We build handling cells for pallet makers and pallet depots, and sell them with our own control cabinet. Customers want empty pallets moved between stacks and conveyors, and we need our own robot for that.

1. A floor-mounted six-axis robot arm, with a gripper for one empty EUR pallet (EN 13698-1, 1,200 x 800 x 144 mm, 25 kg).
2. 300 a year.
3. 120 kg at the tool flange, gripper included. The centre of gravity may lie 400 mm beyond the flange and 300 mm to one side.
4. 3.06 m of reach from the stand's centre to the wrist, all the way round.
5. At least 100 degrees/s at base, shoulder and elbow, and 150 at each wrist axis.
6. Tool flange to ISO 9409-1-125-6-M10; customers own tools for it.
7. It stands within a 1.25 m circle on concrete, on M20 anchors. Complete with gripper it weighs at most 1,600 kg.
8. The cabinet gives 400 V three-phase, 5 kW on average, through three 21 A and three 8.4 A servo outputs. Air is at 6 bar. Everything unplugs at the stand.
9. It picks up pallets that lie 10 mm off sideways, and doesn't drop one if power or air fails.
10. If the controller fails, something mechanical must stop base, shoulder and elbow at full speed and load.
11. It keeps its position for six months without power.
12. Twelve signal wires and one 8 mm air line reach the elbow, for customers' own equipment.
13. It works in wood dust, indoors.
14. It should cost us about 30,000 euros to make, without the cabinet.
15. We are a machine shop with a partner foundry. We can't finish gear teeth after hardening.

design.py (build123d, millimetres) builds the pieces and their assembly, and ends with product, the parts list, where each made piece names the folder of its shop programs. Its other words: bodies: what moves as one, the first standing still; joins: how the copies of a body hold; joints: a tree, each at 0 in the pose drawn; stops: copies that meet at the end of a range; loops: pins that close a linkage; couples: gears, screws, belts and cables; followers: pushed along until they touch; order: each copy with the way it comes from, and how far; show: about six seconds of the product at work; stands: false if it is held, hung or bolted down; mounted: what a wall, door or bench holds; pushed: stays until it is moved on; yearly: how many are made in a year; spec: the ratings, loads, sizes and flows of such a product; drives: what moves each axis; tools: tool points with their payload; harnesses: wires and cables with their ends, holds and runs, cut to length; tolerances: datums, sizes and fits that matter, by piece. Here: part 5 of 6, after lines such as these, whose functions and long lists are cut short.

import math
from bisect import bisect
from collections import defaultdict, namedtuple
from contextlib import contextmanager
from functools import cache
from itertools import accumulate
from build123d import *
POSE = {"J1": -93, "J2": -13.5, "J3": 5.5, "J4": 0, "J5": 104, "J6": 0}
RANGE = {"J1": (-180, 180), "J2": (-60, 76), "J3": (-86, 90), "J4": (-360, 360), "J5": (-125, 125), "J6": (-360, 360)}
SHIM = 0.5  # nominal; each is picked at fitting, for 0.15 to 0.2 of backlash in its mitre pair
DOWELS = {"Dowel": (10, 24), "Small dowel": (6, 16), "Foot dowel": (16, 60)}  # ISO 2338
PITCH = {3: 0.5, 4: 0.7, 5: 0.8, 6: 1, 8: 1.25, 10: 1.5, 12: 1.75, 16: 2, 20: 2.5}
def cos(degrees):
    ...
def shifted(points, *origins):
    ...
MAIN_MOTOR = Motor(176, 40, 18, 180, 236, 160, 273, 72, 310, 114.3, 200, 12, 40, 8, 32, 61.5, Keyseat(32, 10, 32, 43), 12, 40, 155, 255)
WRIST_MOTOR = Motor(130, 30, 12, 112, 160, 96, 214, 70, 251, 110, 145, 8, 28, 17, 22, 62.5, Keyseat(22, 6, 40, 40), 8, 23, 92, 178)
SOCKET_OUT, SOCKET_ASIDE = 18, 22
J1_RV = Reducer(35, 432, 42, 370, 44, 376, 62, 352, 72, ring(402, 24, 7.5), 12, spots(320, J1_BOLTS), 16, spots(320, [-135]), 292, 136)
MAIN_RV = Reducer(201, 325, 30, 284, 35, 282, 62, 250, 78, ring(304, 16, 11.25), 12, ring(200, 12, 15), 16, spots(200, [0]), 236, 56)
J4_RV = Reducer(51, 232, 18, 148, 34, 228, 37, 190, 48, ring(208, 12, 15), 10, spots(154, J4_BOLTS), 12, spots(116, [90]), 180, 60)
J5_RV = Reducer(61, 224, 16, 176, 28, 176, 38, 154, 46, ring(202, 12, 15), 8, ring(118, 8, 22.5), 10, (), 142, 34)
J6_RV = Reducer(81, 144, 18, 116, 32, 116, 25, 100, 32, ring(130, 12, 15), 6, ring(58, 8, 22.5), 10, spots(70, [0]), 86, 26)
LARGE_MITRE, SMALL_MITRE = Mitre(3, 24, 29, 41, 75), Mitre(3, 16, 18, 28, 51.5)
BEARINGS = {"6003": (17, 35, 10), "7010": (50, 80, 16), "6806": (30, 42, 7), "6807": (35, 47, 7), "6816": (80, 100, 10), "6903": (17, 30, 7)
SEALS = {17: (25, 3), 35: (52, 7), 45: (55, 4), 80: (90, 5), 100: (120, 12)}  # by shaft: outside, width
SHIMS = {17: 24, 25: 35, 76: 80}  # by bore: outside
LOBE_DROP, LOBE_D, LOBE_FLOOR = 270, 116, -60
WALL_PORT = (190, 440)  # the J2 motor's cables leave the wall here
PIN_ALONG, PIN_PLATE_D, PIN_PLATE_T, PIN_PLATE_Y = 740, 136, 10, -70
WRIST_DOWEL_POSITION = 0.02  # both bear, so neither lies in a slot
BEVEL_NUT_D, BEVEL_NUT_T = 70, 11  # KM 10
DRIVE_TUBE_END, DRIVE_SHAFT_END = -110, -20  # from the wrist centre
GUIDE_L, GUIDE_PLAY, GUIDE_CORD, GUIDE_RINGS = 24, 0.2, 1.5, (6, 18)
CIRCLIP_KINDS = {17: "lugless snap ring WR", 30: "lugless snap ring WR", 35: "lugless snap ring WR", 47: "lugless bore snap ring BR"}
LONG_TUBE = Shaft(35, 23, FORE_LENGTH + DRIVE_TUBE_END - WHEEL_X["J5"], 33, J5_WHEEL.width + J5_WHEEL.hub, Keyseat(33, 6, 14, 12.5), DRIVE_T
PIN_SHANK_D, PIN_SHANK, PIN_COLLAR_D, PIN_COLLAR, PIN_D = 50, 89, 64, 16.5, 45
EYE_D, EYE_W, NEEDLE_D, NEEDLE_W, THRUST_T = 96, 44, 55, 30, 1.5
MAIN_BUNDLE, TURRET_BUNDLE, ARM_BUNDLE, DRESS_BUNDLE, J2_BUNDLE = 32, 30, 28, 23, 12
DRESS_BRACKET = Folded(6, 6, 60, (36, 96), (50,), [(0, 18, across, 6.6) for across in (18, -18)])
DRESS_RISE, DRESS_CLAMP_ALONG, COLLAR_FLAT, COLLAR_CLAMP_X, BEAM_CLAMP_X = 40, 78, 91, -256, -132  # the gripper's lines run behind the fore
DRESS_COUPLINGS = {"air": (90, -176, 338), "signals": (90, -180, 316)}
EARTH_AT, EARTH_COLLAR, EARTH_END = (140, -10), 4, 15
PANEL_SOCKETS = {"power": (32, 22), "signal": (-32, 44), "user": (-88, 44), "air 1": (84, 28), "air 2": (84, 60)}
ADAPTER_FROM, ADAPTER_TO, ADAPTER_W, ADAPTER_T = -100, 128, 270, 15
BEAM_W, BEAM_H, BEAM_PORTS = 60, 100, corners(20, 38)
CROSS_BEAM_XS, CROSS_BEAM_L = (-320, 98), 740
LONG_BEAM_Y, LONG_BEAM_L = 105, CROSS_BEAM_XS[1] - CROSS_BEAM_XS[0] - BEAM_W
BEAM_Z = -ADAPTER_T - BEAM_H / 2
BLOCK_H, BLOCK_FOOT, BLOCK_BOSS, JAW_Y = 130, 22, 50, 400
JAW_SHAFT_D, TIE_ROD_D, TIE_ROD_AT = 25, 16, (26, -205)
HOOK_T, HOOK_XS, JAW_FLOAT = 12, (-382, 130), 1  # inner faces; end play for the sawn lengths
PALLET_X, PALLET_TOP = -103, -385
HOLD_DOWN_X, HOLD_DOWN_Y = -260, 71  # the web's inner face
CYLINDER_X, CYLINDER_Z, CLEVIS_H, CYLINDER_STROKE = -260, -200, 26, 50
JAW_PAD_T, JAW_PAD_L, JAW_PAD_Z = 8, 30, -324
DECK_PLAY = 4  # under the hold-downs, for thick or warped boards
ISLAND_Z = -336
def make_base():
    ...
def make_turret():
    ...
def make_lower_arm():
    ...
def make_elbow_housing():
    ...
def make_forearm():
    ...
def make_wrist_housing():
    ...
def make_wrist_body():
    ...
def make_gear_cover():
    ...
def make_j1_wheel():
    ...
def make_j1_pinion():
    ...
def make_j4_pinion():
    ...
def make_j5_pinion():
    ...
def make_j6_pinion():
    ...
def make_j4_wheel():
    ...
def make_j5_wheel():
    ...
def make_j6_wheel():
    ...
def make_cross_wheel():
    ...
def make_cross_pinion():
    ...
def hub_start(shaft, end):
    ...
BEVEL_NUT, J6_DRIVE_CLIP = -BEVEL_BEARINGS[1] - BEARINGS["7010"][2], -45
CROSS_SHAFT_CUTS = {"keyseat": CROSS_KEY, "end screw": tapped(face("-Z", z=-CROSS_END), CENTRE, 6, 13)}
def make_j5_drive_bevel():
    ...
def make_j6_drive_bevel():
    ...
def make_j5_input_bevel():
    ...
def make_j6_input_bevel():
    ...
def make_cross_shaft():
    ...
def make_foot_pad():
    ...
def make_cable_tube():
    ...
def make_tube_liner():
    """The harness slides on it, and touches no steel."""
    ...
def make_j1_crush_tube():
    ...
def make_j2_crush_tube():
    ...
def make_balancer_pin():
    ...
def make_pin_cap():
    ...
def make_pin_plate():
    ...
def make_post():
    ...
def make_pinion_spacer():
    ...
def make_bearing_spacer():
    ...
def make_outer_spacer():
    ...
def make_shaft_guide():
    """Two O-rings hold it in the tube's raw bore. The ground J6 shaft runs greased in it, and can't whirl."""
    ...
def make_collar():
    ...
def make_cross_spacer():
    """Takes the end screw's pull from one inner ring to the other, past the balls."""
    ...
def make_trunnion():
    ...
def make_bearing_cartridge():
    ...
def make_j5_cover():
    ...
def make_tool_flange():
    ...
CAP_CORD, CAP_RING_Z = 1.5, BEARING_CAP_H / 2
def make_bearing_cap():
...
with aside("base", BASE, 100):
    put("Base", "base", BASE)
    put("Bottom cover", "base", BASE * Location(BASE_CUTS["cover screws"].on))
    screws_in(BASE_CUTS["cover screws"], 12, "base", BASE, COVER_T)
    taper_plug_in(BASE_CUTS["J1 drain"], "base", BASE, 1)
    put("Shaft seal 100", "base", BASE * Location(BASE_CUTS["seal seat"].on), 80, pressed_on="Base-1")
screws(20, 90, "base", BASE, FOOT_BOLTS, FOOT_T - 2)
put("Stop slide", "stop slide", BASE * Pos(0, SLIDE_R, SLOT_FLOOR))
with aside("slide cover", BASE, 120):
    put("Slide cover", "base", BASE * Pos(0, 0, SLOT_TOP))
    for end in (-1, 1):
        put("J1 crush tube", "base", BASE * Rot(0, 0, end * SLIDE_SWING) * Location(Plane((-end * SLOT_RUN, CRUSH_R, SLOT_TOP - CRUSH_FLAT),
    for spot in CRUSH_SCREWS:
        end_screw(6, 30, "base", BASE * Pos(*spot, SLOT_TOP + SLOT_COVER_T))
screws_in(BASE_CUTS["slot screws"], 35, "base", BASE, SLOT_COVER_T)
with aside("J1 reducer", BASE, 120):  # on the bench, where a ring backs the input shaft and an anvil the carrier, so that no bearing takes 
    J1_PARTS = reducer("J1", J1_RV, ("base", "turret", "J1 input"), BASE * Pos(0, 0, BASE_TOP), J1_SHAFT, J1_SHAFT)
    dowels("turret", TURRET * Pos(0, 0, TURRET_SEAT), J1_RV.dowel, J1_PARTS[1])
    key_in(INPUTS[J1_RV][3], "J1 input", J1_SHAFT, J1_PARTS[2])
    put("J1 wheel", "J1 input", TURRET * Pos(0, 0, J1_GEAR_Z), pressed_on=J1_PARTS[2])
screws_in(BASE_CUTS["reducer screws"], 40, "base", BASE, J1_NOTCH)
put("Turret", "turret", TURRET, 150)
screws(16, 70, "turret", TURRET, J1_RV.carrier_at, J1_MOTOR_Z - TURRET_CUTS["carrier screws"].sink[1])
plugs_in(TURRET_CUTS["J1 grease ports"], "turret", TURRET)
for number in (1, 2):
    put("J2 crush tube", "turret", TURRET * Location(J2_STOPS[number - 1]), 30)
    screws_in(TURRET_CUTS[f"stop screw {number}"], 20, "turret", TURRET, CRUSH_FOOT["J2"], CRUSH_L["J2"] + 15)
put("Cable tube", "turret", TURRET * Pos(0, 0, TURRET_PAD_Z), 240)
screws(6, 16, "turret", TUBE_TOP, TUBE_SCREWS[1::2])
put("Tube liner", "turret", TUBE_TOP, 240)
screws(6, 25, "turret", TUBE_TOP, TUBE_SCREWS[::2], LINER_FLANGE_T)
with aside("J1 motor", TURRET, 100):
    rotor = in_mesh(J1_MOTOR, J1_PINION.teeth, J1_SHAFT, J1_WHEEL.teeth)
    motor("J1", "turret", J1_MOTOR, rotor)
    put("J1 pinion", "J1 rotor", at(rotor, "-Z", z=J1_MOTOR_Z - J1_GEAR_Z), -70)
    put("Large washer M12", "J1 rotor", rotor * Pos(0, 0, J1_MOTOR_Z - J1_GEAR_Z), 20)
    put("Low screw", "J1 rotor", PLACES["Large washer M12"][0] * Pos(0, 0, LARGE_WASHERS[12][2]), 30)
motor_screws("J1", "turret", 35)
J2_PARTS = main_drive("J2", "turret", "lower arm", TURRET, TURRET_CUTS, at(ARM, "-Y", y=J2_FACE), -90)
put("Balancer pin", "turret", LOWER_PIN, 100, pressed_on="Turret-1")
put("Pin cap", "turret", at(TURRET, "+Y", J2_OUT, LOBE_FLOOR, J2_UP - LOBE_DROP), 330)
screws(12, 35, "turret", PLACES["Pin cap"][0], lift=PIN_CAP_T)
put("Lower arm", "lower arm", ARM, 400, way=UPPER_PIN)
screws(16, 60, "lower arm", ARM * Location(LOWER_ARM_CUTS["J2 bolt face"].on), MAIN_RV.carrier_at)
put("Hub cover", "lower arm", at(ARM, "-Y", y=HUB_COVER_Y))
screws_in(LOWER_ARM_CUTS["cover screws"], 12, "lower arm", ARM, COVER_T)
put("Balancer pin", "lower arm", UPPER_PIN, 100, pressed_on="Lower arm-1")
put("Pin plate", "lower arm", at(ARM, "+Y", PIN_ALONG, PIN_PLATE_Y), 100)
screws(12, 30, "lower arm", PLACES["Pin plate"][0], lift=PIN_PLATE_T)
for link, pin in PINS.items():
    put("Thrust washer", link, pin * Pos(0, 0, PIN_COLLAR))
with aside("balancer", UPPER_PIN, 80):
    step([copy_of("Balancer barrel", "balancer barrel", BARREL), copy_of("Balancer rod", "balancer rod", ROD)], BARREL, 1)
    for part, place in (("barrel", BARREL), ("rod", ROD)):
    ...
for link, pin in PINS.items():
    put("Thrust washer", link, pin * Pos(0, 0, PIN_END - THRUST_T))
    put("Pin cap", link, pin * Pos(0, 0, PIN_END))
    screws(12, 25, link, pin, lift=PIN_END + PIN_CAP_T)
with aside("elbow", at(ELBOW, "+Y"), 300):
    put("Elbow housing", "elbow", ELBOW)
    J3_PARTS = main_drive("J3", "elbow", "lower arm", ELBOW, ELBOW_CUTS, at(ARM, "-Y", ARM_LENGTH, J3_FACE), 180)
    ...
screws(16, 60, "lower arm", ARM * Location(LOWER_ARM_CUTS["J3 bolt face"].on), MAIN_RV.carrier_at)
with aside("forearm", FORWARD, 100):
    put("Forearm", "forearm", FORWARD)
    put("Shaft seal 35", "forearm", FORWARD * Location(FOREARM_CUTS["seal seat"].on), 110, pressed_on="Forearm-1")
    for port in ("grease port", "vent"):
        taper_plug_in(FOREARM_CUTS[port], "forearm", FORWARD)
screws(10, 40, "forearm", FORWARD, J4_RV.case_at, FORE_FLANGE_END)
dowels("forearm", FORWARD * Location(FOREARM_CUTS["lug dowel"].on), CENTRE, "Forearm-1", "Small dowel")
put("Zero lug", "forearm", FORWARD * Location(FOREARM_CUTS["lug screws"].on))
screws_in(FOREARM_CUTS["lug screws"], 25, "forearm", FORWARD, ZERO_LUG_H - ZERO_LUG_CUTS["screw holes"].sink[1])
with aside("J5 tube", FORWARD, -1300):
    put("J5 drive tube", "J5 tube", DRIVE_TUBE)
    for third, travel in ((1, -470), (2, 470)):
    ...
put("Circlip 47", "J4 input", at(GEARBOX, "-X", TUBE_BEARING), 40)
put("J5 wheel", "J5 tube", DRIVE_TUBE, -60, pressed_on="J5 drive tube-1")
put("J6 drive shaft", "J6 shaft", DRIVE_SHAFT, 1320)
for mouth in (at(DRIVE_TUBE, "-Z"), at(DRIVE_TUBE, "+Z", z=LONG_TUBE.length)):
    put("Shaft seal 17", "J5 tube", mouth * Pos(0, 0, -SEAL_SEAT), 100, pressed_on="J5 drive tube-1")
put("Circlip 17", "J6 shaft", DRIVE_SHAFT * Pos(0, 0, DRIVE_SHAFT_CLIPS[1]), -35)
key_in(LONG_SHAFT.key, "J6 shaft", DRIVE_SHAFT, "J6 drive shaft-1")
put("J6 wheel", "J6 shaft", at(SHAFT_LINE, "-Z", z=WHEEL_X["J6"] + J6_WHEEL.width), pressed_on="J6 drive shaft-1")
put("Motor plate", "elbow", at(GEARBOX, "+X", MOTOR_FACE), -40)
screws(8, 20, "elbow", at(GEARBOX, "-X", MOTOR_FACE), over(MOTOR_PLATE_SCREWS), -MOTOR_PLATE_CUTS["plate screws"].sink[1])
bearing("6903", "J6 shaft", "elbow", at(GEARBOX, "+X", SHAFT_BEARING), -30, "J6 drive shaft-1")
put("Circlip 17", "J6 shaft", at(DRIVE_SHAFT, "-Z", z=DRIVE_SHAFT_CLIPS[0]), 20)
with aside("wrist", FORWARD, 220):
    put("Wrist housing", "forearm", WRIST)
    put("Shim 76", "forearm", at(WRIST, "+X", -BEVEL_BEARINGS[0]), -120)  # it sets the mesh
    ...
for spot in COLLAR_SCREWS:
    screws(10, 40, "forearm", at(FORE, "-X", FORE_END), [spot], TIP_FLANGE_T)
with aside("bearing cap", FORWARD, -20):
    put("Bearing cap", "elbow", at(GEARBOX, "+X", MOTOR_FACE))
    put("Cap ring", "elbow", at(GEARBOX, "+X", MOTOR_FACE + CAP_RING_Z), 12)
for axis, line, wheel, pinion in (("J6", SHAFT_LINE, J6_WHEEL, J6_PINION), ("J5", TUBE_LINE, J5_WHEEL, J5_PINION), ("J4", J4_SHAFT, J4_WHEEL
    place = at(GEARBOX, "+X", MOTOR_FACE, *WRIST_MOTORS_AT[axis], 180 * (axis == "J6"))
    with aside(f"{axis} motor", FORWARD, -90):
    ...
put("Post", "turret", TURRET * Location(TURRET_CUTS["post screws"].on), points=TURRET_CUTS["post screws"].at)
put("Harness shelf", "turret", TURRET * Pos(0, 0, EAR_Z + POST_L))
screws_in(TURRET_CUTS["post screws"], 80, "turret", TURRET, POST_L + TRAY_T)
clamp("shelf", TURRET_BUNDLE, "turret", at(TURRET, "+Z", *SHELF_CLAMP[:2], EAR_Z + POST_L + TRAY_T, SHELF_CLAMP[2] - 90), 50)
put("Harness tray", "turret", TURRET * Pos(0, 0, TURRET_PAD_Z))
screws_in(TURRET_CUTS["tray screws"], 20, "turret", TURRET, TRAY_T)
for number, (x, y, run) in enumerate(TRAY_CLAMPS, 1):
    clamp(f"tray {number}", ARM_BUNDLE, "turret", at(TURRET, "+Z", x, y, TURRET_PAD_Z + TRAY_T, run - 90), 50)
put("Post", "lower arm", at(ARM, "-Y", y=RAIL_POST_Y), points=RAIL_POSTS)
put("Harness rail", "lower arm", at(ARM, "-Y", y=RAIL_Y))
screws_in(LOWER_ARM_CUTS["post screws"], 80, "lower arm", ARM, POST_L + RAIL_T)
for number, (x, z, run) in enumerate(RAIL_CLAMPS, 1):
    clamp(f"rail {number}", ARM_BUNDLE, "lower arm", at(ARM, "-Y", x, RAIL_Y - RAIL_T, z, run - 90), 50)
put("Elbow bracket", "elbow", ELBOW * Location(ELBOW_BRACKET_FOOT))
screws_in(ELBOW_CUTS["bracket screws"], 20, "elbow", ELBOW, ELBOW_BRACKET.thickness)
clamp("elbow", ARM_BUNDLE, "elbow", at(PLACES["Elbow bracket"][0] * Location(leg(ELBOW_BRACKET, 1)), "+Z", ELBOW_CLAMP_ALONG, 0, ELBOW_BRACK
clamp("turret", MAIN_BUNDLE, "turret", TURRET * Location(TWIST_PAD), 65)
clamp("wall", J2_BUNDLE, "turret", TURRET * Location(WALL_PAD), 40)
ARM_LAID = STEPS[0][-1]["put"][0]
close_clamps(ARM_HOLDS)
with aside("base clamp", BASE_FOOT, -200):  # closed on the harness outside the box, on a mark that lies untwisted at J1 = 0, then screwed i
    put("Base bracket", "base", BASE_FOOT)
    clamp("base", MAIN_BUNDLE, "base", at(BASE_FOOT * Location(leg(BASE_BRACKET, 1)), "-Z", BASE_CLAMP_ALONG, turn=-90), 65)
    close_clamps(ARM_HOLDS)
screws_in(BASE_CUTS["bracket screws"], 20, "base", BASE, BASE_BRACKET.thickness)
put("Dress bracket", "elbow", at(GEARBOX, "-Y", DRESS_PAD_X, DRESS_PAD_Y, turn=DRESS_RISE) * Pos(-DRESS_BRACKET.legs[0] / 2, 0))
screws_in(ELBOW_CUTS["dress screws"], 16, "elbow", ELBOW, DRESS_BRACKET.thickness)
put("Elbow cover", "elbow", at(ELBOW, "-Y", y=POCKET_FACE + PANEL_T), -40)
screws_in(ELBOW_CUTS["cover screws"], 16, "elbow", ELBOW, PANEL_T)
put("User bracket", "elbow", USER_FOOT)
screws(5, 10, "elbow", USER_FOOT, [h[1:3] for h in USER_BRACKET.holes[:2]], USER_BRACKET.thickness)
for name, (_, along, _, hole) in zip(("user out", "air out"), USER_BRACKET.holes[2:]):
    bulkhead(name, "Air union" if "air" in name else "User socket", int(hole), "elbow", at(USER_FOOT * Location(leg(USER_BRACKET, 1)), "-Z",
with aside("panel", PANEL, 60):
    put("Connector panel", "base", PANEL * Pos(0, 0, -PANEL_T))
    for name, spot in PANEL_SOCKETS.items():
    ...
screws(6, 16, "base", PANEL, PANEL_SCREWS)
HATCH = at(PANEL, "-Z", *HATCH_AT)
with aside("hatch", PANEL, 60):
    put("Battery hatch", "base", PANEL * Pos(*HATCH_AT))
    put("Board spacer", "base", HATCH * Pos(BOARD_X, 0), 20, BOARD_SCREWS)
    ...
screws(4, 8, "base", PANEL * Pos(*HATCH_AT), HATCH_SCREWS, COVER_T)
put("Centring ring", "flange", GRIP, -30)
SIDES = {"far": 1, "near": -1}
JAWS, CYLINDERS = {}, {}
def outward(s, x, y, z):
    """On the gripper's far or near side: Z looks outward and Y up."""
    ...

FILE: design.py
with aside("gripper", GRIP, -60):
    put("Long beam", "flange", at(GRIP, "+X", LONG_BEAM_X, 0, BEAM_Z), points=[(s * LONG_BEAM_Y, 0) for s in SIDES.values()])
    for x, way in zip(CROSS_BEAM_XS, ("-X", "+X")):
        put("Cross beam", "flange", outward(1, x, 0, BEAM_Z), way=at(GRIP, way))
        screws(8, 80, "flange", at(GRIP, way, x, 0, BEAM_Z), shifted(BEAM_PORTS, (LONG_BEAM_Y, 0), (-LONG_BEAM_Y, 0)), BEAM_W / 2)
    put("Adapter plate", "flange", GRIP)
    screws(10, 30, "flange", GRIP, ADAPTER_CUTS["beam screws"].at)
    for s in SIDES.values():
        with aside(f"hold-down {len(PLACES['Hold down']) + 1}", GRIP, -40):
            put("Hold down", "flange", at(GRIP, "+Z", HOLD_DOWN_X, s * (HOLD_DOWN_Y - HOLD_DOWN.radius - HOLD_DOWN.legs[0]), PALLET_TOP + DECK_PLAY, 90 * s))
            put("Far locating finger" if s > 0 else "Locating finger", "flange", at(GRIP, "-Y", HOLD_DOWN_X, s * (HOLD_DOWN_Y + HOLD_DOWN_T + FINGER_T / 2) + FINGER_T / 2), -30 * s)
            screws(6, 10, "flange", outward(-s, HOLD_DOWN_X, -HOLD_DOWN_Y, 0), [(s * x, z) for x, z in FINGER_SCREWS])
        screws(8, 16, "flange", at(GRIP, "-Z", HOLD_DOWN_X, s * LONG_BEAM_Y, BEAM_Z - BEAM_H / 2), [(x, 0) for x in HOLD_DOWN_SCREWS], HOLD_DOWN.thickness)
    ISLAND = GRIP * Pos(HOLD_DOWN_X, 0, ISLAND_Z)
    put("Valve island", "flange", ISLAND, 130, way=at(GRIP, "+X"))
    for s in SIDES.values():
        screws(5, 12, "flange", outward(s, HOLD_DOWN_X, HOLD_DOWN_Y, ISLAND_Z), ISLAND_SCREWS, HOLD_DOWN.thickness)
    put("Pallet sensor", "flange", ISLAND * Location(ISLAND_HOLES[2].on))
    screws_in(ISLAND_HOLES[2], 20, "flange", ISLAND, 12)
    for name, s in SIDES.items():
        jaw, JAWS[name] = f"{name} jaw", at(GRIP, "+X", 0, s * JAW_Y, BEAM_Z)
        tie = (s * TIE_ROD_AT[0], TIE_ROD_AT[1])
        for x, way in zip(CROSS_BEAM_XS, ("-X", "+X")):
            jaw_block = put("Jaw block", "flange", outward(s, x, JAW_Y, BEAM_Z))
            screws(8, 40, "flange", outward(s, x, JAW_Y, BEAM_Z), BEAM_PORTS, BLOCK_FOOT - BEAM_W / 2)
            put("Jaw bush", "flange", at(GRIP, way, x, s * JAW_Y, BEAM_Z) * Pos(0, 0, BEAM_W / 2), 30, pressed_on=jaw_block)
        web = outward(s, CYLINDER_X, HOLD_DOWN_Y, CYLINDER_Z)
        CYLINDERS[name] = GRIP * Location(Plane((CYLINDER_X, s * CYLINDER_PIVOT, CYLINDER_Z), (-s, 0, 0), (0, s * CYLINDER_RUN[0], CYLINDER_RUN[1])))
        step([copy_of("Cylinder clevis", "flange", web * Pos(0, 0, HOLD_DOWN.thickness)), copy_of("Cylinder barrel", f"{name} cylinder", CYLINDERS[name]),
              copy_of("Cylinder rod", f"{name} rod", CYLINDERS[name])], web, 60)
        screws(6, 10, "flange", at(web, "-Z"), CLEVIS_SCREWS)
        put("Jaw shaft", jaw, JAWS[name] * Pos(0, 0, HOOK_XS[0]), 560)
        put("Tie rod", jaw, JAWS[name] * Pos(*tie, HOOK_XS[0]), 200)
        put("Jaw spacer", jaw, JAWS[name] * Pos(0, 0, HOOK_XS[0]), -50)
screws(10, 35, "flange", at(GRIP, "-Z"), ADAPTER_CUTS["flange screws"].at, ADAPTER_T)
clamp("gearbox", DRESS_BUNDLE, "elbow", at(PLACES["Dress bracket"][0] * Location(leg(DRESS_BRACKET, 1)), "+Z", DRESS_CLAMP_ALONG, 0, DRESS_BRACKET.thickness, -90), 45)
clamp("collar", DRESS_BUNDLE, "forearm", at(WRIST, "-Y", COLLAR_CLAMP_X, -COLLAR_FLAT, turn=-90), 50)
clamp("beam", DRESS_BUNDLE, "flange", at(GRIP, "+Z", BEAM_CLAMP_X, LONG_BEAM_Y, -ADAPTER_T, 180), 50)
DRESS_LAID = STEPS[0][-1]["put"][0]
close_clamps(DRESS_HOLDS)
put("Pallet", "flange", GRIP * Pos(PALLET_X, 0, PALLET_TOP), -100)
for name, s in SIDES.items():
    for x, out in zip(HOOK_XS, (-1, 1)):
        place = GRIP * Location(Plane((x + (out - s) * HOOK_T / 2, s * JAW_Y, BEAM_Z), (0, s, 0), (s, 0, 0)))
        with aside(f"hook {len(PLACES['Hook']) + 1}", place, 40 * out * s):
            hook = put("Hook", f"{name} jaw", place)
            JOINS.append([put("Jaw pad", f"{name} jaw", at(place, "-X", JAW_PAD_T, JAW_PAD_Z, HOOK_T / 2)), hook, "glue"])
        for m, length, spot in ((12, 30, (0, 0)), (8, 25, (s * TIE_ROD_AT[0], TIE_ROD_AT[1]))):
            screws(m, length, f"{name} jaw", at(JAWS[name], "+Z" if out > 0 else "-Z", *spot, x), lift=HOOK_T)


# ================================================================ wiring


def plug(on, by, place, **more):
    return {"on": on, "by": by, "at": point(place), "out": heading(place, z=1), **more}


def panel_end(name, panel, by, **more):
    socket, back = SOCKETS[name]
    return plug(socket, by, back) if by == "fitting" else plug(panel, by, back, drawn=socket, row=heading(back, y=1), **more)


def motor_ends(axis, frame, *way):
    """Angled plugs, whose cables leave along the frame's way."""
    spec, place, parts = MOTORS[axis]
    mouth, more = spec.frame / 2 + SOCKET_OUT, {"exit": heading(frame, *way), "keyed": f"its insert is coded for {axis}"}
    return {f"{axis} power": plug(parts[0], f"M{spec.power_d} 6", at(place, "+X", mouth, SOCKET_ASIDE, -spec.power_z), **more),
            f"{axis} encoder": plug(parts[2], "M17 7", at(place, "+X", mouth, -SOCKET_ASIDE, -spec.signal_z), **more)}


def coupling(line, by, way, mate):
    """One half of the inline pair at which the gripper's lines part from the arm's harness."""
    return {"by": by, "body": "elbow", "at": point(ELBOW, *DRESS_COUPLINGS[line]), "out": heading(ELBOW, way), "mates": mate}


def breakout(frame, spot, way):
    return {"at": point(frame, *spot), "along": heading(frame, *way)}


def run(start, length, end, frame=None, *led, cover=None):
    via = [start, length, *(point(frame, *p) for p in led), end]
    return {"via": via, "cover": cover} if cover else via


def motor_wires(number, axis):
    """Fine-stranded single cores, whose thin, slippery insulation lets them slide in a twisted bundle."""
    size, amps = (6, 21) if axis < "J4" else (2.5, 8.4)
    wires = (("U", size, "brown", amps), ("V", size, "black", amps), ("W", size, "grey", amps), ("PE", size, "green-yellow", 0), ("BRAKE+", 0.5, "white", 1), ("BRAKE-", 0.5, "blue", 1))
    return [[f"{axis}_{net}", f"power.{6 * number + pin}", f"{axis} power.{pin}", f"{mm2} mm2 {colour} PTFE flex 600 V", load] for pin, (net, mm2, colour, load) in enumerate(wires, 1)]


def encoder_cable(number, axis):
    cores = ((f"{axis}_5V", "red", 0.2), (f"{axis}_0V", "black", 0.2), (f"{axis}_DATA+", "blue", 0.02), (f"{axis}_DATA-", "white", 0.02), (f"BAT{axis[1]}", "orange", 0.001), ("GND", "grey", 0.001), (f"{axis}_SCREEN", "clear", 0))
    return {"kind": f"6x0.2 {TORSION_CABLE}, twisted pairs", "from": "signal", "to": f"{axis} encoder",
            "cores": [[net, str(len(cores) * number + pin), str(pin), colour, load] for pin, (net, colour, load) in enumerate(cores, 1)]}


def hose(start, end, d, colour="black"):
    return {"kind": f"{colour} PU robot hose {d}x{d - 2}", "d": d, "from": start, "to": end}


def gripper_cable(start, end, pins_before=0):
    """Its screen, like the user cable's, is clamped in the metal shells of its plugs."""
    return {"kind": f"7x0.25 {TORSION_CABLE}", "from": start, "to": end,
            "cores": [[net, str(pins_before + pin), str(pin), colour, amps] for pin, (net, colour, amps) in enumerate(GRIPPER_LINES, 1)]}


CONDUIT, USER_LINES, TORSION_CABLE = "conduit 17", 12, "screened torsion robot cable for a full turn a metre"
GRIPPER_LINES = (("+24V", "brown", 0.5), ("0V", "blue", 0.5), ("OPEN", "white", 0.1), ("CLOSE", "green", 0.1), ("IS_OPEN", "yellow", 0.02), ("IS_CLOSED", "grey", 0.02), ("PALLET", "pink", 0.02))
ARM_HARNESS = {
    "name": "Arm",
    "after": ARM_LAID,
    "ends": {
        "power": panel_end("power", "Connector panel-1", "heavy-duty 37", amps=25, keyed="coding pins"),  # pin 37 is the frame's earth contact
        "signal": panel_end("signal", "Connector panel-1", "heavy-duty 42", amps=10, keyed="coding pins"),  # every seventh contact takes a screen on to the cabinet's earth
        "user": panel_end("user", "Connector panel-1", "M23 19"),
        "air 1": panel_end("air 1", "Connector panel-1", "fitting"),
        "air 2": panel_end("air 2", "Connector panel-1", "fitting"),
        "earth": {"on": "Earth stud-1", "by": "ring M6", "at": point(EARTH, z=EARTH_COLLAR), "out": heading(EARTH, x=-1), "row": heading(EARTH, z=1)},
        "backup": {"board": "Battery board-1", "ref": "J3"},
        **motor_ends("J1", TURRET, -1), **motor_ends("J2", TURRET, -1), **motor_ends("J3", ELBOW, 0, 0, 1),
        **motor_ends("J4", ELBOW, -1), **motor_ends("J5", ELBOW, -1), **motor_ends("J6", ELBOW, -1),
        "user out": panel_end("user out", "User bracket-1", "M23 19"),
        "air out": panel_end("air out", "User bracket-1", "fitting"),
        "gripper air": coupling("air", "fitting", -1, "Dress.air"),
        "gripper signals": coupling("signals", "M12 8", -1, "Dress.signals"),
    },
    "holds": {
        **ARM_HOLDS,
        "J2 fork": breakout(TURRET, (WALL_PORT[0], 232, WALL_PORT[1]), (0, 1, 0)),
        "J6 fork": breakout(ELBOW, (-118, -130, 320), (0.2, -1, -0.2)),
        "user fork": breakout(ELBOW, (70, 180, 132), (1, 0.1, -0.5)),
    },
    "runs": [
        *(run(name, length, "base", cover="ties" * (name in HEAVY_L)) for name, length in zip(PANEL_SOCKETS, (205, 205, 220, 215, 215))),
        run("backup", 255, "signal", BASE, (-80, 310, 170), (-45, 310, 110), cover="sleeve"),
        run("earth", 200, "power", EARTH, (-55, 0, 25), (-85, -15, 75)),
        # Wires, cables and hoses lie greased in one sleeve. J1 twists them by 180 degrees a metre, or by 290 if only the 620 above the bight gave.
        run("base", 990, "turret", BASE, (30, 120, 60), (50, 20, 42), (10, -10, 100), (0, 0, 220), (0, -15, 390), (-25, -90, 500), (-35, -150, 580), cover="sleeve"),
        run("turret", 315, "wall", TURRET, (-50, 176, 655), (-70, 176, 610), (0, 180, 555), cover="sleeve"),
        run("wall", 160, "J2 fork", TURRET, (135, 172, 448), (180, 192, 441), cover="sleeve"),
        run("J2 fork", 190, "J2 power", cover="sleeve"),
        run("J2 fork", 245, "J2 encoder"),
        run("turret", 495, "shelf", TURRET, (-70, 145, 660), (-140, 112, 605), (-200, 92, 555), (-285, 62, 505), cover="sleeve"),
        run("shelf", 250, "J1 power", TURRET, (-298, -170, 505), cover="sleeve"),
        run("shelf", 345, "J1 encoder", TURRET, (-298, -150, 560)),
        run("shelf", 335, "tray 1", TURRET, (-270, -175, 430), cover="sleeve"),
        run("tray 1", 229, "tray 2", cover="sleeve"),
        run("tray 2", 690, "rail 1", TURRET, (255, -300, 470), (280, -300, 620), (215, -300, 780), cover="sleeve"),
        run("rail 1", 402, "rail 2", cover="sleeve"),
        run("rail 2", 382, "rail 3", cover="sleeve"),
        run("rail 3", 660, "elbow", ELBOW, (-85, -340, 80), (-110, -330, 220), (-165, -180, 255), cover="sleeve"),
        run("elbow", 330, "J3 power", ELBOW, (-175, 105, 190), cover="sleeve"),
        run("elbow", 400, "J3 encoder", ELBOW, (-175, 185, 175)),
        run("elbow", 420, "J4 power", ELBOW, (-125, 90, 330), (-20, 140, 408), cover="sleeve"),
        run("elbow", 295, "J4 encoder", ELBOW, (-130, 80, 310)),
        run("elbow", 420, "J5 power", ELBOW, (-130, 150, 268), (-20, 210, 282), cover="sleeve"),
        run("elbow", 330, "J5 encoder", ELBOW, (-125, 150, 240)),
        run("elbow", 350, "J6 fork", ELBOW, (-168, 55, 275), (-140, 25, 338), (-124, -60, 336), cover="sleeve"),
        run("J6 fork", 250, "J6 power", ELBOW, (-40, -208, 286), cover="sleeve"),
        run("J6 fork", 185, "J6 encoder", ELBOW, (-80, -195, 260)),
        run("elbow", 390, "user fork", ELBOW, (-145, 100, 218), (-50, 160, 188), cover="sleeve"),
        run("user fork", 195, "user out"),
        run("user fork", 210, "air out"),
        run("J6 fork", 250, "gripper air", ELBOW, (-55, -190, 332)),
        run("J6 fork", 210, "gripper signals", ELBOW, (-55, -195, 316)),
    ],
    "wires": [
        ["PE", "power.37", "earth", "6 mm2 green-yellow flex 600 V", 0],
        *(wire for number, axis in enumerate(POSE) for wire in motor_wires(number, axis)),
        *([net, f"backup.{2 * k + pin}", f"signal.{7 * k + 4 + pin}", f"AWG26 {colour}", 0.001] for k in range(6) for net, pin, colour in ((f"BAT{k + 1}", 1, "orange"), ("GND", 2, "grey"))),
    ],
    "cables": [
        *(encoder_cable(number, axis) for number, axis in enumerate(POSE)),
        *({"kind": f"6x0.2 {TORSION_CABLE}", "from": "user", "to": "user out", "cores": [[f"USER{k}", str(k), str(k), "white", 1] for k in range(first, first + 6)]} for first in range(1, USER_LINES, 6)),
        gripper_cable("user", "gripper signals", USER_LINES),
        hose("air 1", "air out", 8),
        hose("air 2", "gripper air", 8),
    ],
}
DRESS_HARNESS = {
    "name": "Dress",
    "after": DRESS_LAID,
    "ends": {
        "air": coupling("air", "fitting", 1, "Arm.gripper air"),
        "signals": coupling("signals", "M12 8", 1, "Arm.gripper signals"),
        "island air": plug("Valve island-1", "fitting", ISLAND * Pos(*ISLAND_INLETS["air"], ISLAND_TOP)),
        "island signals": plug("Valve island-1", "M12 8", ISLAND * Pos(*ISLAND_INLETS["signals"], ISLAND_TOP)),
    },
    "holds": {**DRESS_HOLDS, "island fork": breakout(GRIP, (-200, -10, -112), (-0.5, 0.1, -1))},
    "runs": [
        run("air", 230, "gearbox", ELBOW, (215, -174, 314)),
        run("signals", 190, "gearbox", ELBOW, (215, -174, 302)),
        run("gearbox", 1370, "collar", FORE, (450, -470, 40), (750, -500, 10), (1050, -250, 0), cover=CONDUIT),
        run("collar", 1220, "beam", WRIST, (-150, -170, 0), (-100, -450, 30), (0, -600, -60), (60, -420, -220), cover=CONDUIT),
        run("beam", 210, "island fork", GRIP, (-152, 15, -28), cover=CONDUIT),
        run("island fork", 215, "island air"),
        run("island fork", 172, "island signals"),
    ],
    "cables": [gripper_cable("signals", "island signals"), hose("air", "island air", 8)],
}


def lead(name, start, end, length, cable, frame, *led):
    """A harness of one cable or hose."""
    return {"name": name, "ends": {"a": start, "b": end}, "runs": [run("a", length, "b", frame, *led)], "cables": [{**cable, "from": "a", "to": "b"}]}


SENSOR_CABLE = {"kind": "4x0.14 flex sensor cable", "d": 3.4, "amps": 0.1}
HARNESSES = [
    ARM_HARNESS,
    DRESS_HARNESS,
    {"name": "Battery", "after": "Battery-1",
     "ends": {"cell": plug("Battery-1", "lead", HATCH * Pos(BATTERY_X + 8, 0, BATTERY_TOP), row=heading(HATCH, y=1)), "board": {"board": "Battery board-1", "ref": "J1"}},
     "runs": [run("cell", 85, "board", HATCH, (-15, 2, 48), cover="twisted")],
     "wires": [["CELL1", "cell.1", "board.1", "AWG24 red", 0.001], ["GND", "cell.2", "board.2", "AWG24 black", 0.001]]},
    lead("Pallet sensor", plug("Valve island-1", "M8 4", ISLAND * Pos(*ISLAND_INLETS["sensor"], ISLAND_TOP)), plug("Pallet sensor-1", "lead", ISLAND * Pos(ISLAND_W / 2 + 6, 0, 6)), 150, SENSOR_CABLE, ISLAND, (27, -25, 105)),
]
for number, (name, s) in enumerate(SIDES.items(), 1):
    outlets, barrel = outward(s, HOLD_DOWN_X, HOLD_DOWN_Y, ISLAND_Z), CYLINDERS[name]
    for way, spot, port, length in zip(("opens", "closes"), ((-2, 11), (-10, -7)), CYLINDER_PORTS, (125, 200)):
        HARNESSES.append(lead(f"Air, {name} jaw {way}", plug("Valve island-1", "fitting", outlets * Pos(*spot)), plug(f"Cylinder barrel-{number}", "fitting", at(barrel, "-Y", 0, -PORT_OUT, port)), length, hose("a", "b", 6, "white"), outlets))
    HARNESSES.append(lead(f"Switch, {name} jaw", plug("Valve island-1", "M8 4", outlets * Pos(10, -6)), plug(f"Cylinder barrel-{number}", "lead", at(barrel, "-Y", CYLINDER_D / 2 + 5, -5, CYLINDER_ROOM + 10)), 165, SENSOR_CABLE, outlets))


# ================================================================ the product

IRON, A356, AL6061, AL6063 = "ductile iron", "aluminium A356", "aluminium 6061-T6", "aluminium 6063-T6"  # the foundry heat-treats A356 to T6, which is no step here
S235, S355, DC01, C45, TEMPERED = "mild steel S235", "structural steel S355", "steel DC01", "steel C45", "alloy steel 42CrMo4"
BLUE, WHITE, GREY, ZINC, STEEL = "#2a2ee8 paint", "white paint", "#a8aaa8 paint", "zinc steel", "steel"
MADE = {
    "Floor plate": (S235, GREY),
    "Foot pad": (S235, GREY),
    "Base": (IRON, BLUE),
    "Bottom cover": (DC01, BLUE),
    "Stop slide": (TEMPERED, ZINC),
    "J1 crush tube": (S235, ZINC),
    "J2 crush tube": (S235, ZINC),
    "Slide cover": (S355, BLUE),
    "Turret": (IRON, BLUE),
    "Lower arm": (IRON, BLUE),
    "Elbow housing": (A356, BLUE),
    "Forearm": (A356, BLUE),
    "Collar": (AL6061, BLUE),
    "Wrist housing": (IRON, BLUE),
    "Wrist body": (IRON, BLUE),
    "Gear cover": (A356, BLUE),
    "J5 cover": (AL6061, BLUE),
    "Motor plate": (AL6061, BLUE),
    "Tool flange": (C45, BLUE),
    "J1 wheel": (TEMPERED, STEEL),
    "J1 pinion": (TEMPERED, STEEL),
    "J4 pinion": (TEMPERED, STEEL),
    "J5 pinion": (TEMPERED, STEEL),
    "J6 pinion": (TEMPERED, STEEL),
    "J4 wheel": (TEMPERED, STEEL),
    "J5 wheel": (TEMPERED, STEEL),
    "J6 wheel": (TEMPERED, STEEL),
    "Cross wheel": (TEMPERED, STEEL),
    "Cross pinion": (TEMPERED, STEEL),
    "J5 drive tube": (TEMPERED, STEEL),
    "J6 drive shaft": (TEMPERED, STEEL),
    "Shaft guide": ("acetal (POM)", "white plastic"),
    "Pinion spacer": (C45, STEEL),
    "Bearing spacer": (S355, STEEL),
    "Outer spacer": (S355, STEEL),
    "Cross spacer": (C45, STEEL),
    "Bearing cap": (AL6061, "aluminium"),
    "Trunnion": (C45, STEEL),
    "Bearing cartridge": (C45, STEEL),
    "Cable tube": (S355, ZINC),
    "Tube liner": ("acetal (POM)", "black plastic"),
    "Balancer pin": ("case-hardening steel 16MnCr5", STEEL),
    "Pin cap": (C45, BLUE),
    "Pin plate": (C45, BLUE),
    "Hub cover": (DC01, BLUE),
    "Elbow cover": (S235, BLUE),
    "Connector panel": (S235, ZINC),
    "Battery hatch": (DC01, ZINC),
    "Battery board": ("FR4", "green plastic"),
    "Post": (S235, BLUE),
    "Harness rail": (S355, BLUE),
    "Harness tray": (S235, BLUE),
    "Harness shelf": (S235, BLUE),
    "Base bracket": (S235, BLUE),
    "Dress bracket": (S235, BLUE),
    "Elbow bracket": (S235, BLUE),
    "User bracket": (S355, BLUE),
    "Centring ring": (S355, ZINC),
    "Adapter plate": (AL6061, WHITE),
    "Long beam": (AL6063, WHITE),
    "Cross beam": (AL6063, WHITE),
    "Zero lug": (AL6061, BLUE),
    "Jaw block": (AL6061, WHITE),
    "Jaw shaft": (C45, WHITE),
    "Tie rod": (TEMPERED, WHITE),
    "Jaw spacer": (AL6061, WHITE),
    "Hook": (S355, WHITE),
    "Hold down": (S355, WHITE),
    "Locating finger": (S355, WHITE),
    "Far locating finger": (S355, WHITE),
}


def bought(name, finish=STEEL, **more):
    return {"bought": name, "finish": finish, **more}


def motor_pieces(size, spec, name, grams):
    pieces = {f"{size} motor {part}": bought(name, STEEL if part == "rotor" else BLUE, grams=g) for part, g in zip(("stator", "rotor", "brake", "encoder"), grams)}
    pieces[f"{size} motor rotor"]["threads"] = bought_threads(shaft_end_hole(spec))
    return pieces


def reducer_pieces(size, rv, kind, rated, grams, bearings="main bearings"):
    name = f"{kind} cycloidal reducer with {bearings} and seals, {rv.ratio} to 1, {rated} N m"
    pieces = {f"{size} reducer {part}": bought(name, BLUE if part == "case" else STEEL, material="steel", grams=g) for part, g in zip(("case", "carrier", "input"), grams)}
    for part, holes in (("case", case_holes(rv)), ("carrier", carrier_holes(rv))):
        if holes.tap:
            pieces[f"{size} reducer {part}"]["threads"] = bought_threads(holes)
    if rv == J6_RV:
        pieces[f"{size} reducer carrier"]["threads"] += bought_threads(ANVIL_HOLE)
    return pieces


def mitre_piece(gear, hub, **more):
    name = f"Zerol mitre gear, module {gear.module}, {gear.teeth} teeth, case-hardened and ground, DIN quality 6, {hub}"
    return bought(name, material="case-hardening steel 16MnCr5", **more)


def close_dowels(holes, register):
    """Reamed in one set-up, and held to their joint face and to the 80 register that lies so far above it."""
    datums = [tuple(holes.on.from_local_coords(p)) for p in ((50, 0, 0), (40, 0, register))]
    return {"datums": datums, "features": [{"at": tuple(holes.on.from_local_coords((*p, -holes.depth / 2))), "size": "H7", "position": WRIST_DOWEL_POSITION} for p in holes.at]}


def own_thread(male, d, pitch, end):
    return [{"male": male, "d": d, "pitch": pitch, "from": [0, 0, 0], "to": [0, 0, end]}]


def named(start):
    """The pieces whose names begin so, with the rest of each name."""
    return [(name, name[len(start):]) for name in PLACES if name.startswith(start)]


BALANCER = "gas spring balancer, 24 kN, stroke 220"  # charged after fitting; it gives J2 5,500 N m at full reach, and travels 171 to the stop
AIR_CYLINDER = "round air cylinder 50 x 50 with clevis, rod eye and two-point switch; at 6 bar it pulls 990 N and pushes 1178 N"
BOUGHT = {
    # At 1.35 N m/A the main motors reach J3's 4,190 rpm on 342 V, and give their rated torque there for the seconds of a move; 4.4 kW is their mean.
    **motor_pieces("Main", MAIN_MOTOR, "AC servo motor 400 V 4.4 kW, high-speed winding, 28.4 N m (71 peak), 4500 rpm at most, 21 A, with 24 V brake, absolute encoder and codable sockets", (14500, 8000, 4500, 1000)),
    **motor_pieces("Wrist", WRIST_MOTOR, "AC servo motor 400 V 1.8 kW, 11.5 N m (28.7 peak), 4500 rpm at most, 8.4 A, with 24 V brake, absolute encoder and codable sockets", (5600, 2800, 1900, 600)),
    **reducer_pieces("J1", J1_RV, "hollow", 3140, (29000, 59000, 5000)),
    **reducer_pieces("Main", MAIN_RV, "solid", 4900, (19000, 36500, 1700)),
    **reducer_pieces("J4", J4_RV, "hollow", 980, (8600, 7100, 1350), "a crossed-roller main bearing for 4700 N m of tilt (11000 at a stop)"),  # forearm, wrist and payload tilt it with 3,600 N m at J3's rated torque
    **reducer_pieces("J5", J5_RV, "solid", 980, (5600, 8200, 650)),
    **reducer_pieces("J6", J6_RV, "solid", 520, (3100, 3200, 280)),
    "Balancer barrel": bought(BALANCER, BLUE, material="steel", grams=25000, threads=bought_threads(EYE_NIPPLE)),
    "Balancer rod": bought(BALANCER, "chrome", material="steel", grams=6700, threads=bought_threads(EYE_NIPPLE)),

    "Thrust washer": bought("thrust washer 45 x 64 x 1.5, PTFE on bronze", "bronze", material="sintered bronze"),
    "Grease nipple": bought("grease nipple DIN 71412 A M6", threads=own_thread(True, 6, 1, -5.5)),
    "Needle bearing": bought("needle roller bearing NK45/30", grams=125),
    **{f"Bearing {name} {part}": bought(f"sealed {'angular-contact ' * (name == '7010')}ball bearing {name}-2RS, {d} x {outside} x {width}") for name, (d, outside, width) in BEARINGS.items() for part in ("inner", "outer")},
    "Bearing nut": bought("self-locking slotted bearing nut KM 10, M50x1.5", threads=own_thread(False, 50, 1.5, BEVEL_NUT_T)),
    "J5 drive bevel": mitre_piece(LARGE_MITRE, "on a splined sleeve", threads=[{"male": True, "d": 50, "pitch": 1.5, "from": [0, 0, hub_start(LONG_TUBE, DRIVE_TUBE_END)], "to": [0, 0, BEVEL_NUT + 1]}]),
    "J5 input bevel": mitre_piece(LARGE_MITRE, "with bore 25 and keyway"),
    "J6 drive bevel": mitre_piece(SMALL_MITRE, "with splined hub"),
    "J6 input bevel": mitre_piece(SMALL_MITRE, "with bore 17 and keyway"),
    "Cross shaft": mitre_piece(SMALL_MITRE, "on a shank of 17", threads=bought_threads(CROSS_SHAFT_CUTS["end screw"])),
    **{f"Shaft seal {d}": bought(f"rotary shaft seal {d} x {outside} x {width}, nbr", "black rubber", material="rubber NBR") for d, (outside, width) in SEALS.items()},
    **{f"Shim {d}": bought(f"shim ring {d} x {outside} x {SHIM}") for d, outside in SHIMS.items()},
    **{name: bought(f"O-ring {size} x {CORD}, NBR", "black rubber", material="rubber NBR") for name, size in named("O ring ")},
    # Class 12.9, tightened as 8.8 on aluminium; a pre-coating locks them, and seals those that open into grease
    **{name: {"bought": f"ISO4762 {size}", "finish": "blackened steel"} for name, size in named("Screw ")},
    **{name: bought(f"parallel key DIN 6885 A {size}") for name, size in named("Key ")},
    **{f"Circlip {size}": bought(f"{kind} {size}", "blackened steel", material="spring steel", flexible=True) for size, kind in CIRCLIP_KINDS.items()},
    **{name: bought(f"large washer DIN 440 {size}") for name, size in named("Large washer ")},
    **{name: bought(f"hex lock nut M{size}x1.5", threads=own_thread(False, int(size), 1.5, 4)) for name, size in named("Lock nut M")},
    **{name: bought(f"split cable clamp DIN 3015, {size} mm", BLUE, material="aluminium") for name, size in named("Harness clamp ")},
    "Clamp insert": bought(f"elastomer insert for a DIN 3015 clamp, {MAIN_BUNDLE} mm, one half", "black rubber", material="rubber NBR"),
    "Guide ring": bought(f"O-ring 20.5 x {GUIDE_CORD}, NBR", "black rubber", material="rubber NBR"),
    "Cap ring": bought(f"O-ring 27 x {CAP_CORD}, NBR", "black rubber", material="rubber NBR"),
    "Low screw": bought("low head cap screw DIN 7984 M12x25", "blackened steel", threads=own_thread(True, 12, PITCH[12], -25)),
    "Earth stud": bought("earth stud M6 with collar", "brass", threads=[{"male": True, "d": 6, "pitch": 1, "from": [0, 0, a], "to": [0, 0, b]} for a, b in ((0, -EARTH_END), (EARTH_COLLAR, EARTH_END))]),
    "Nut": {"bought": "ISO4032 M6"},
    "Washer M12": {"bought": "ISO7089 M12"},
    **{name: {"bought": f"ISO2338 {d}x{length}"} for name, (d, length) in DOWELS.items()},
    "Taper plug": bought("taper screw plug DIN906 M10x1", threads=own_thread(True, 10, 1, -8)),
    "Grease plug": bought("screw plug DIN908 M10x1 with captive seal", threads=own_thread(True, 10, 1, -8)),
    "J3 stop pad": bought("polyurethane buffer 64 x 64 x 40, 90 Shore A, on a steel plate", "black rubber", material="polyurethane rubber", grams=340),
    "Power socket": bought("heavy-duty bulkhead connector, size 24B, six modules and earth, 500 V 25 A", "grey paint", material="aluminium", grams=420),
    "Signal socket": bought("heavy-duty bulkhead connector, size 10B, 42 poles, 250 V 10 A", "grey paint", material="aluminium", grams=240),
    "User socket": bought("M23 bulkhead connector, 19 poles, 50 V 3 A", grams=70, threads=own_thread(True, 25, 1.5, -BULKHEAD_INSIDE)),
    "Air union": bought("push-in bulkhead union for 8 mm hose", grams=50, threads=own_thread(True, 20, 1.5, -BULKHEAD_INSIDE)),
    "Battery": bought("primary lithium battery pack 3.6 V 5 Ah, sleeved, with fuse and leads", "black plastic", grams=45),
    "Battery clip": bought("plastic clip, 36 wide", "white plastic", material="PA6"),
    "Board spacer": bought("spacer sleeve 3.2 x 6 x 7"),
    "Jaw bush": bought("flanged plain bush 25 x 28 x 21, bronze", "bronze", material="sintered bronze"),
    "Cylinder clevis": bought(AIR_CYLINDER, WHITE, grams=150, threads=bought_threads(CLEVIS_HOLES)),
    "Cylinder barrel": bought(AIR_CYLINDER, WHITE, grams=560),
    "Cylinder rod": bought(AIR_CYLINDER, "chrome", grams=560),
    "Valve island": bought("valve island 24 V 2 W: two-coil 5/2 valve, pilot check valves, five sensor inputs", WHITE, material="aluminium", grams=950, threads=[t for holes in ISLAND_HOLES for t in bought_threads(holes)]),
    "Jaw pad": bought("ribbed rubber pad 30 x 12 x 8, NBR 70", "white rubber", material="rubber NBR"),
    "Pallet sensor": bought("photoelectric sensor 24 V, PNP", "black plastic", grams=20),
    "Pallet": bought("EUR pallet 1200 x 800", "pine", material="pine", grams=25000, prop=True),
}


def hinge(name, on, moves, place, **more):
    return {"name": name, "type": "hinge", "on": on, "moves": moves, "at": point(place), "axis": heading(place, z=1), **more}


def braked(*moving):
    """The other axes stand still on their brakes."""
    return {axis: 0 for axis in POSE if axis not in moving}


def robot_axis(name, on, moves, place):
    return hinge(name, on, moves, place, range=[end - POSE[name] for end in RANGE[name]], after=braked(name))


def slide(name, on, moves, place, travel, **more):
    return {**hinge(name, on, moves, place, range=travel, **more), "type": "slide"}


def couple(follows, drive, ratio, between, **more):
    return {"follows": follows, "drive": drive, "ratio": ratio, "between": between, **more}


def keyed(shaft, hub, place, d, z):
    """A key or spline that takes a drive through J4 or J5: the shaft's turn is counted from the link before that axis, the hub's from the link after it."""
    return {"between": [shaft, hub], "at": point(place, d / 2, 0, z), "axis": heading(place, z=1)}


def splined(link, hub, place, shaft):
    return keyed(link, hub, place, shaft.spline.module * shaft.spline.teeth, shaft.length - shaft.spline.length / 2)


def balancer_length(j2):
    return math.sqrt(PIN_ALONG ** 2 + LOBE_DROP ** 2 + 2 * PIN_ALONG * LOBE_DROP * cos(j2))


def level(j1, j2, j3, j6=0):
    return {axis: value - POSE[axis] for axis, value in zip(POSE, (j1, j2, j3, 0, 90 - j2 + j3, j6))}


if __name__ == "__main__":
    assembly = Compound(children=[
        *[place * make_floor_plate() for place in PLACES["Floor plate"]],  # Floor plate
        *[place * make_foot_pad() for place in PLACES["Foot pad"]],  # Foot pad
        *[place * make_base() for place in PLACES["Base"]],  # Base
        *[place * make_bottom_cover() for place in PLACES["Bottom cover"]],  # Bottom cover
        *[place * make_stop_slide() for place in PLACES["Stop slide"]],  # Stop slide
        *[place * make_j1_crush_tube() for place in PLACES["J1 crush tube"]],  # J1 crush tube
        *[place * make_slide_cover() for place in PLACES["Slide cover"]],  # Slide cover
        *[place * make_base_bracket() for place in PLACES["Base bracket"]],  # Base bracket
        *[place * make_j1_wheel() for place in PLACES["J1 wheel"]],  # J1 wheel
        *[place * make_turret() for place in PLACES["Turret"]],  # Turret
        *[place * make_cable_tube() for place in PLACES["Cable tube"]],  # Cable tube
        *[place * make_tube_liner() for place in PLACES["Tube liner"]],  # Tube liner
        *[place * make_j2_crush_tube() for place in PLACES["J2 crush tube"]],  # J2 crush tube
        *[place * make_j1_pinion() for place in PLACES["J1 pinion"]],  # J1 pinion
        *[place * make_balancer_pin() for place in PLACES["Balancer pin"]],  # Balancer pin
        *[place * make_pin_cap() for place in PLACES["Pin cap"]],  # Pin cap
        *[place * make_lower_arm() for place in PLACES["Lower arm"]],  # Lower arm
        *[place * make_hub_cover() for place in PLACES["Hub cover"]],  # Hub cover
        *[place * make_pin_plate() for place in PLACES["Pin plate"]],  # Pin plate
        *[place * make_elbow_housing() for place in PLACES["Elbow housing"]],  # Elbow housing
        *[place * make_j4_wheel() for place in PLACES["J4 wheel"]],  # J4 wheel
        *[place * make_forearm() for place in PLACES["Forearm"]],  # Forearm
        *[place * make_zero_lug() for place in PLACES["Zero lug"]],  # Zero lug
        *[place * make_j5_drive_tube() for place in PLACES["J5 drive tube"]],  # J5 drive tube
        *[place * make_j5_wheel() for place in PLACES["J5 wheel"]],  # J5 wheel
        *[place * make_j6_drive_shaft() for place in PLACES["J6 drive shaft"]],  # J6 drive shaft
        *[place * make_shaft_guide() for place in PLACES["Shaft guide"]],  # Shaft guide
        *[place * make_j6_wheel() for place in PLACES["J6 wheel"]],  # J6 wheel
        *[place * make_collar() for place in PLACES["Collar"]],  # Collar
        *[place * make_wrist_housing() for place in PLACES["Wrist housing"]],  # Wrist housing
        *[place * make_j5_drive_bevel() for place in PLACES["J5 drive bevel"]],  # J5 drive bevel
        *[place * make_bearing_spacer() for place in PLACES["Bearing spacer"]],  # Bearing spacer
        *[place * make_outer_spacer() for place in PLACES["Outer spacer"]],  # Outer spacer
        *[place * make_j6_drive_bevel() for place in PLACES["J6 drive bevel"]],  # J6 drive bevel
        *[place * make_wrist_body() for place in PLACES["Wrist body"]],  # Wrist body
        *[place * make_trunnion() for place in PLACES["Trunnion"]],  # Trunnion
        *[place * make_cross_shaft() for place in PLACES["Cross shaft"]],  # Cross shaft
        *[place * make_cross_spacer() for place in PLACES["Cross spacer"]],  # Cross spacer
        *[place * make_j5_input_bevel() for place in PLACES["J5 input bevel"]],  # J5 input bevel
        *[place * make_j5_cover() for place in PLACES["J5 cover"]],  # J5 cover
        *[place * make_bearing_cartridge() for place in PLACES["Bearing cartridge"]],  # Bearing cartridge
        *[place * make_cross_wheel() for place in PLACES["Cross wheel"]],  # Cross wheel
        *[place * make_cross_pinion() for place in PLACES["Cross pinion"]],  # Cross pinion
        *[place * make_gear_cover() for place in PLACES["Gear cover"]],  # Gear cover
        *[place * make_j6_input_bevel() for place in PLACES["J6 input bevel"]],  # J6 input bevel
        *[place * make_tool_flange() for place in PLACES["Tool flange"]],  # Tool flange
        *[place * make_motor_plate() for place in PLACES["Motor plate"]],  # Motor plate
        *[place * make_bearing_cap() for place in PLACES["Bearing cap"]],  # Bearing cap
        *[place * make_j6_pinion() for place in PLACES["J6 pinion"]],  # J6 pinion
        *[place * make_pinion_spacer() for place in PLACES["Pinion spacer"]],  # Pinion spacer
        *[place * make_j5_pinion() for place in PLACES["J5 pinion"]],  # J5 pinion
        *[place * make_j4_pinion() for place in PLACES["J4 pinion"]],  # J4 pinion
        *[place * make_post() for place in PLACES["Post"]],  # Post
        *[place * make_harness_shelf() for place in PLACES["Harness shelf"]],  # Harness shelf
        *[place * make_harness_tray() for place in PLACES["Harness tray"]],  # Harness tray
        *[place * make_harness_rail() for place in PLACES["Harness rail"]],  # Harness rail
        *[place * make_elbow_bracket() for place in PLACES["Elbow bracket"]],  # Elbow bracket
        *[place * make_dress_bracket() for place in PLACES["Dress bracket"]],  # Dress bracket
        *[place * make_elbow_cover() for place in PLACES["Elbow cover"]],  # Elbow cover
        *[place * make_user_bracket() for place in PLACES["User bracket"]],  # User bracket
        *[place * make_connector_panel() for place in PLACES["Connector panel"]],  # Connector panel
        *[place * make_battery_hatch() for place in PLACES["Battery hatch"]],  # Battery hatch
        *[place * make_battery_board() for place in PLACES["Battery board"]],  # Battery board
        *[place * make_centring_ring() for place in PLACES["Centring ring"]],  # Centring ring
        *[place * make_long_beam() for place in PLACES["Long beam"]],  # Long beam
        *[place * make_cross_beam() for place in PLACES["Cross beam"]],  # Cross beam
        *[place * make_adapter_plate() for place in PLACES["Adapter plate"]],  # Adapter plate
        *[place * make_hold_down() for place in PLACES["Hold down"]],  # Hold down
        *[place * make_locating_finger() for place in PLACES["Locating finger"]],  # Locating finger
        *[place * make_far_locating_finger() for place in PLACES["Far locating finger"]],  # Far locating finger
        *[place * make_jaw_block() for place in PLACES["Jaw block"]],  # Jaw block
        *[place * make_jaw_shaft() for place in PLACES["Jaw shaft"]],  # Jaw shaft
        *[place * make_tie_rod() for place in PLACES["Tie rod"]],  # Tie rod
        *[place * make_jaw_spacer() for place in PLACES["Jaw spacer"]],  # Jaw spacer
        *[place * make_hook() for place in PLACES["Hook"]],  # Hook
        *[place * make_shaft_seal(100) for place in PLACES["Shaft seal 100"]],  # Shaft seal 100
        *[place * make_reducer_case(J1_RV) for place in PLACES["J1 reducer case"]],  # J1 reducer case
        *[place * make_reducer_carrier(J1_RV) for place in PLACES["J1 reducer carrier"]],  # J1 reducer carrier
        *[place * make_reducer_input(J1_RV) for place in PLACES["J1 reducer input"]],  # J1 reducer input
        *[place * make_o_ring(spigot_seal_d(J1_RV)) for place in PLACES["O ring 365"]],  # O ring 365
        *[place * make_o_ring(J1_RV.seal_d) for place in PLACES["O ring 289"]],  # O ring 289
        *[place * make_key(10, 22) for place in PLACES["Key 10x22"]],  # Key 10x22
        *[place * make_dowel("Dowel") for place in PLACES["Dowel"]],  # Dowel
        *[place * make_dowel("Small dowel") for place in PLACES["Small dowel"]],  # Small dowel
        *[place * make_dowel("Foot dowel") for place in PLACES["Foot dowel"]],  # Foot dowel
        *[place * make_grease_plug() for place in PLACES["Grease plug"]],  # Grease plug
        *[place * make_taper_plug() for place in PLACES["Taper plug"]],  # Taper plug
        *[place * make_grease_nipple() for place in PLACES["Grease nipple"]],  # Grease nipple
        *[place * make_motor_stator(MAIN_MOTOR) for place in PLACES["Main motor stator"]],  # Main motor stator
        *[place * make_motor_brake(MAIN_MOTOR) for place in PLACES["Main motor brake"]],  # Main motor brake
        *[place * make_motor_encoder(MAIN_MOTOR) for place in PLACES["Main motor encoder"]],  # Main motor encoder
        *[place * make_motor_rotor(MAIN_MOTOR) for place in PLACES["Main motor rotor"]],  # Main motor rotor
        *[place * make_o_ring(MAIN_MOTOR.pilot_d + 10) for place in PLACES["O ring 121"]],  # O ring 121
        *[place * make_key(10, 32) for place in PLACES["Key 10x32"]],  # Key 10x32
        *[place * make_sleeve(*LARGE_WASHERS[12]) for place in PLACES["Large washer M12"]],  # Large washer M12
        *[place * make_low_screw() for place in PLACES["Low screw"]],  # Low screw
        *[place * make_reducer_case(MAIN_RV) for place in PLACES["Main reducer case"]],  # Main reducer case
        *[place * make_reducer_carrier(MAIN_RV) for place in PLACES["Main reducer carrier"]],  # Main reducer carrier
        *[place * make_reducer_input(MAIN_RV) for place in PLACES["Main reducer input"]],  # Main reducer input
        *[place * make_o_ring(spigot_seal_d(MAIN_RV)) for place in PLACES["O ring 279"]],  # O ring 279
        *[place * make_o_ring(MAIN_RV.seal_d) for place in PLACES["O ring 233"]],  # O ring 233
        *[place * make_balancer_barrel() for place in PLACES["Balancer barrel"]],  # Balancer barrel
        *[place * make_balancer_rod() for place in PLACES["Balancer rod"]],  # Balancer rod
        *[place * make_sleeve(PIN_D, NEEDLE_D, NEEDLE_W) for place in PLACES["Needle bearing"]],  # Needle bearing
        *[place * make_sleeve(PIN_D + 0.2, PIN_COLLAR_D, THRUST_T) for place in PLACES["Thrust washer"]],  # Thrust washer
        *[place * make_sleeve(*WASHER) for place in PLACES["Washer M12"]],  # Washer M12
        *[place * make_reducer_case(J4_RV) for place in PLACES["J4 reducer case"]],  # J4 reducer case
        *[place * make_reducer_carrier(J4_RV) for place in PLACES["J4 reducer carrier"]],  # J4 reducer carrier
        *[place * make_reducer_input(J4_RV) for place in PLACES["J4 reducer input"]],  # J4 reducer input
        *[place * make_o_ring(spigot_seal_d(J4_RV)) for place in PLACES["O ring 143"]],  # O ring 143
        *[place * make_o_ring(J4_RV.seal_d) for place in PLACES["O ring 177"]],  # O ring 177
        *[place * make_key(6, 14) for place in PLACES["Key 6x14"]],  # Key 6x14
        *[place * make_o_ring(LONG_TUBE.bore - 0.6 * GUIDE_CORD, GUIDE_CORD) for place in PLACES["Guide ring"]],  # Guide ring
        *[place * make_key(6, 16) for place in PLACES["Key 6x16"]],  # Key 6x16
        *[place * make_key(5, 18) for place in PLACES["Key 5x18"]],  # Key 5x18
        *[place * make_inner_ring("6807") for place in PLACES["Bearing 6807 inner"]],  # Bearing 6807 inner
        *[place * make_outer_ring("6807") for place in PLACES["Bearing 6807 outer"]],  # Bearing 6807 outer
        *[place * make_buffer() for place in PLACES["J3 stop pad"]],  # J3 stop pad
        *[place * make_key(5, 14) for place in PLACES["Key 5x14"]],  # Key 5x14
        *[place * make_shaft_seal(35) for place in PLACES["Shaft seal 35"]],  # Shaft seal 35
        *[place * make_shaft_seal(17) for place in PLACES["Shaft seal 17"]],  # Shaft seal 17
        *[place * make_shaft_seal(45) for place in PLACES["Shaft seal 45"]],  # Shaft seal 45
        *[place * make_shaft_seal(80) for place in PLACES["Shaft seal 80"]],  # Shaft seal 80
        *[place * make_shim(17) for place in PLACES["Shim 17"]],  # Shim 17
        *[place * make_shim(25) for place in PLACES["Shim 25"]],  # Shim 25
        *[place * make_shim(76) for place in PLACES["Shim 76"]],  # Shim 76
        *[place * make_key(6, 40) for place in PLACES["Key 6x40"]],  # Key 6x40
        *[place * make_inner_ring("7010") for place in PLACES["Bearing 7010 inner"]],  # Bearing 7010 inner
        *[place * make_outer_ring("7010") for place in PLACES["Bearing 7010 outer"]],  # Bearing 7010 outer
        *[place * make_bearing_nut() for place in PLACES["Bearing nut"]],  # Bearing nut
        *[place * make_inner_ring("6806") for place in PLACES["Bearing 6806 inner"]],  # Bearing 6806 inner
        *[place * make_outer_ring("6806") for place in PLACES["Bearing 6806 outer"]],  # Bearing 6806 outer
        *[place * make_circlip(30) for place in PLACES["Circlip 30"]],  # Circlip 30
        *[place * make_circlip(17) for place in PLACES["Circlip 17"]],  # Circlip 17
        *[place * make_circlip(35) for place in PLACES["Circlip 35"]],  # Circlip 35
        *[place * make_circlip(47) for place in PLACES["Circlip 47"]],  # Circlip 47
        *[place * make_inner_ring("6903") for place in PLACES["Bearing 6903 inner"]],  # Bearing 6903 inner
        *[place * make_outer_ring("6903") for place in PLACES["Bearing 6903 outer"]],  # Bearing 6903 outer
        *[place * make_inner_ring("6003") for place in PLACES["Bearing 6003 inner"]],  # Bearing 6003 inner
        *[place * make_outer_ring("6003") for place in PLACES["Bearing 6003 outer"]],  # Bearing 6003 outer
        *[place * make_inner_ring("6816") for place in PLACES["Bearing 6816 inner"]],  # Bearing 6816 inner
        *[place * make_outer_ring("6816") for place in PLACES["Bearing 6816 outer"]],  # Bearing 6816 outer
        *[place * make_reducer_case(J5_RV) for place in PLACES["J5 reducer case"]],  # J5 reducer case
        *[place * make_reducer_carrier(J5_RV) for place in PLACES["J5 reducer carrier"]],  # J5 reducer carrier
        *[place * make_reducer_input(J5_RV) for place in PLACES["J5 reducer input"]],  # J5 reducer input
        *[place * make_o_ring(spigot_seal_d(J5_RV)) for place in PLACES["O ring 171"]],  # O ring 171
        *[place * make_o_ring(J5_RV.seal_d) for place in PLACES["O ring 139"]],  # O ring 139
        *[place * make_key(8, 18) for place in PLACES["Key 8x18"]],  # Key 8x18
        *[place * make_sleeve(*LARGE_WASHERS[6]) for place in PLACES["Large washer M6"]],  # Large washer M6
        *[place * make_reducer_case(J6_RV) for place in PLACES["J6 reducer case"]],  # J6 reducer case
        *[place * make_reducer_carrier(J6_RV) for place in PLACES["J6 reducer carrier"]],  # J6 reducer carrier
        *[place * make_reducer_input(J6_RV) for place in PLACES["J6 reducer input"]],  # J6 reducer input
        *[place * make_o_ring(spigot_seal_d(J6_RV)) for place in PLACES["O ring 111"]],  # O ring 111
        *[place * make_o_ring(J6_RV.seal_d) for place in PLACES["O ring 83"]],  # O ring 83
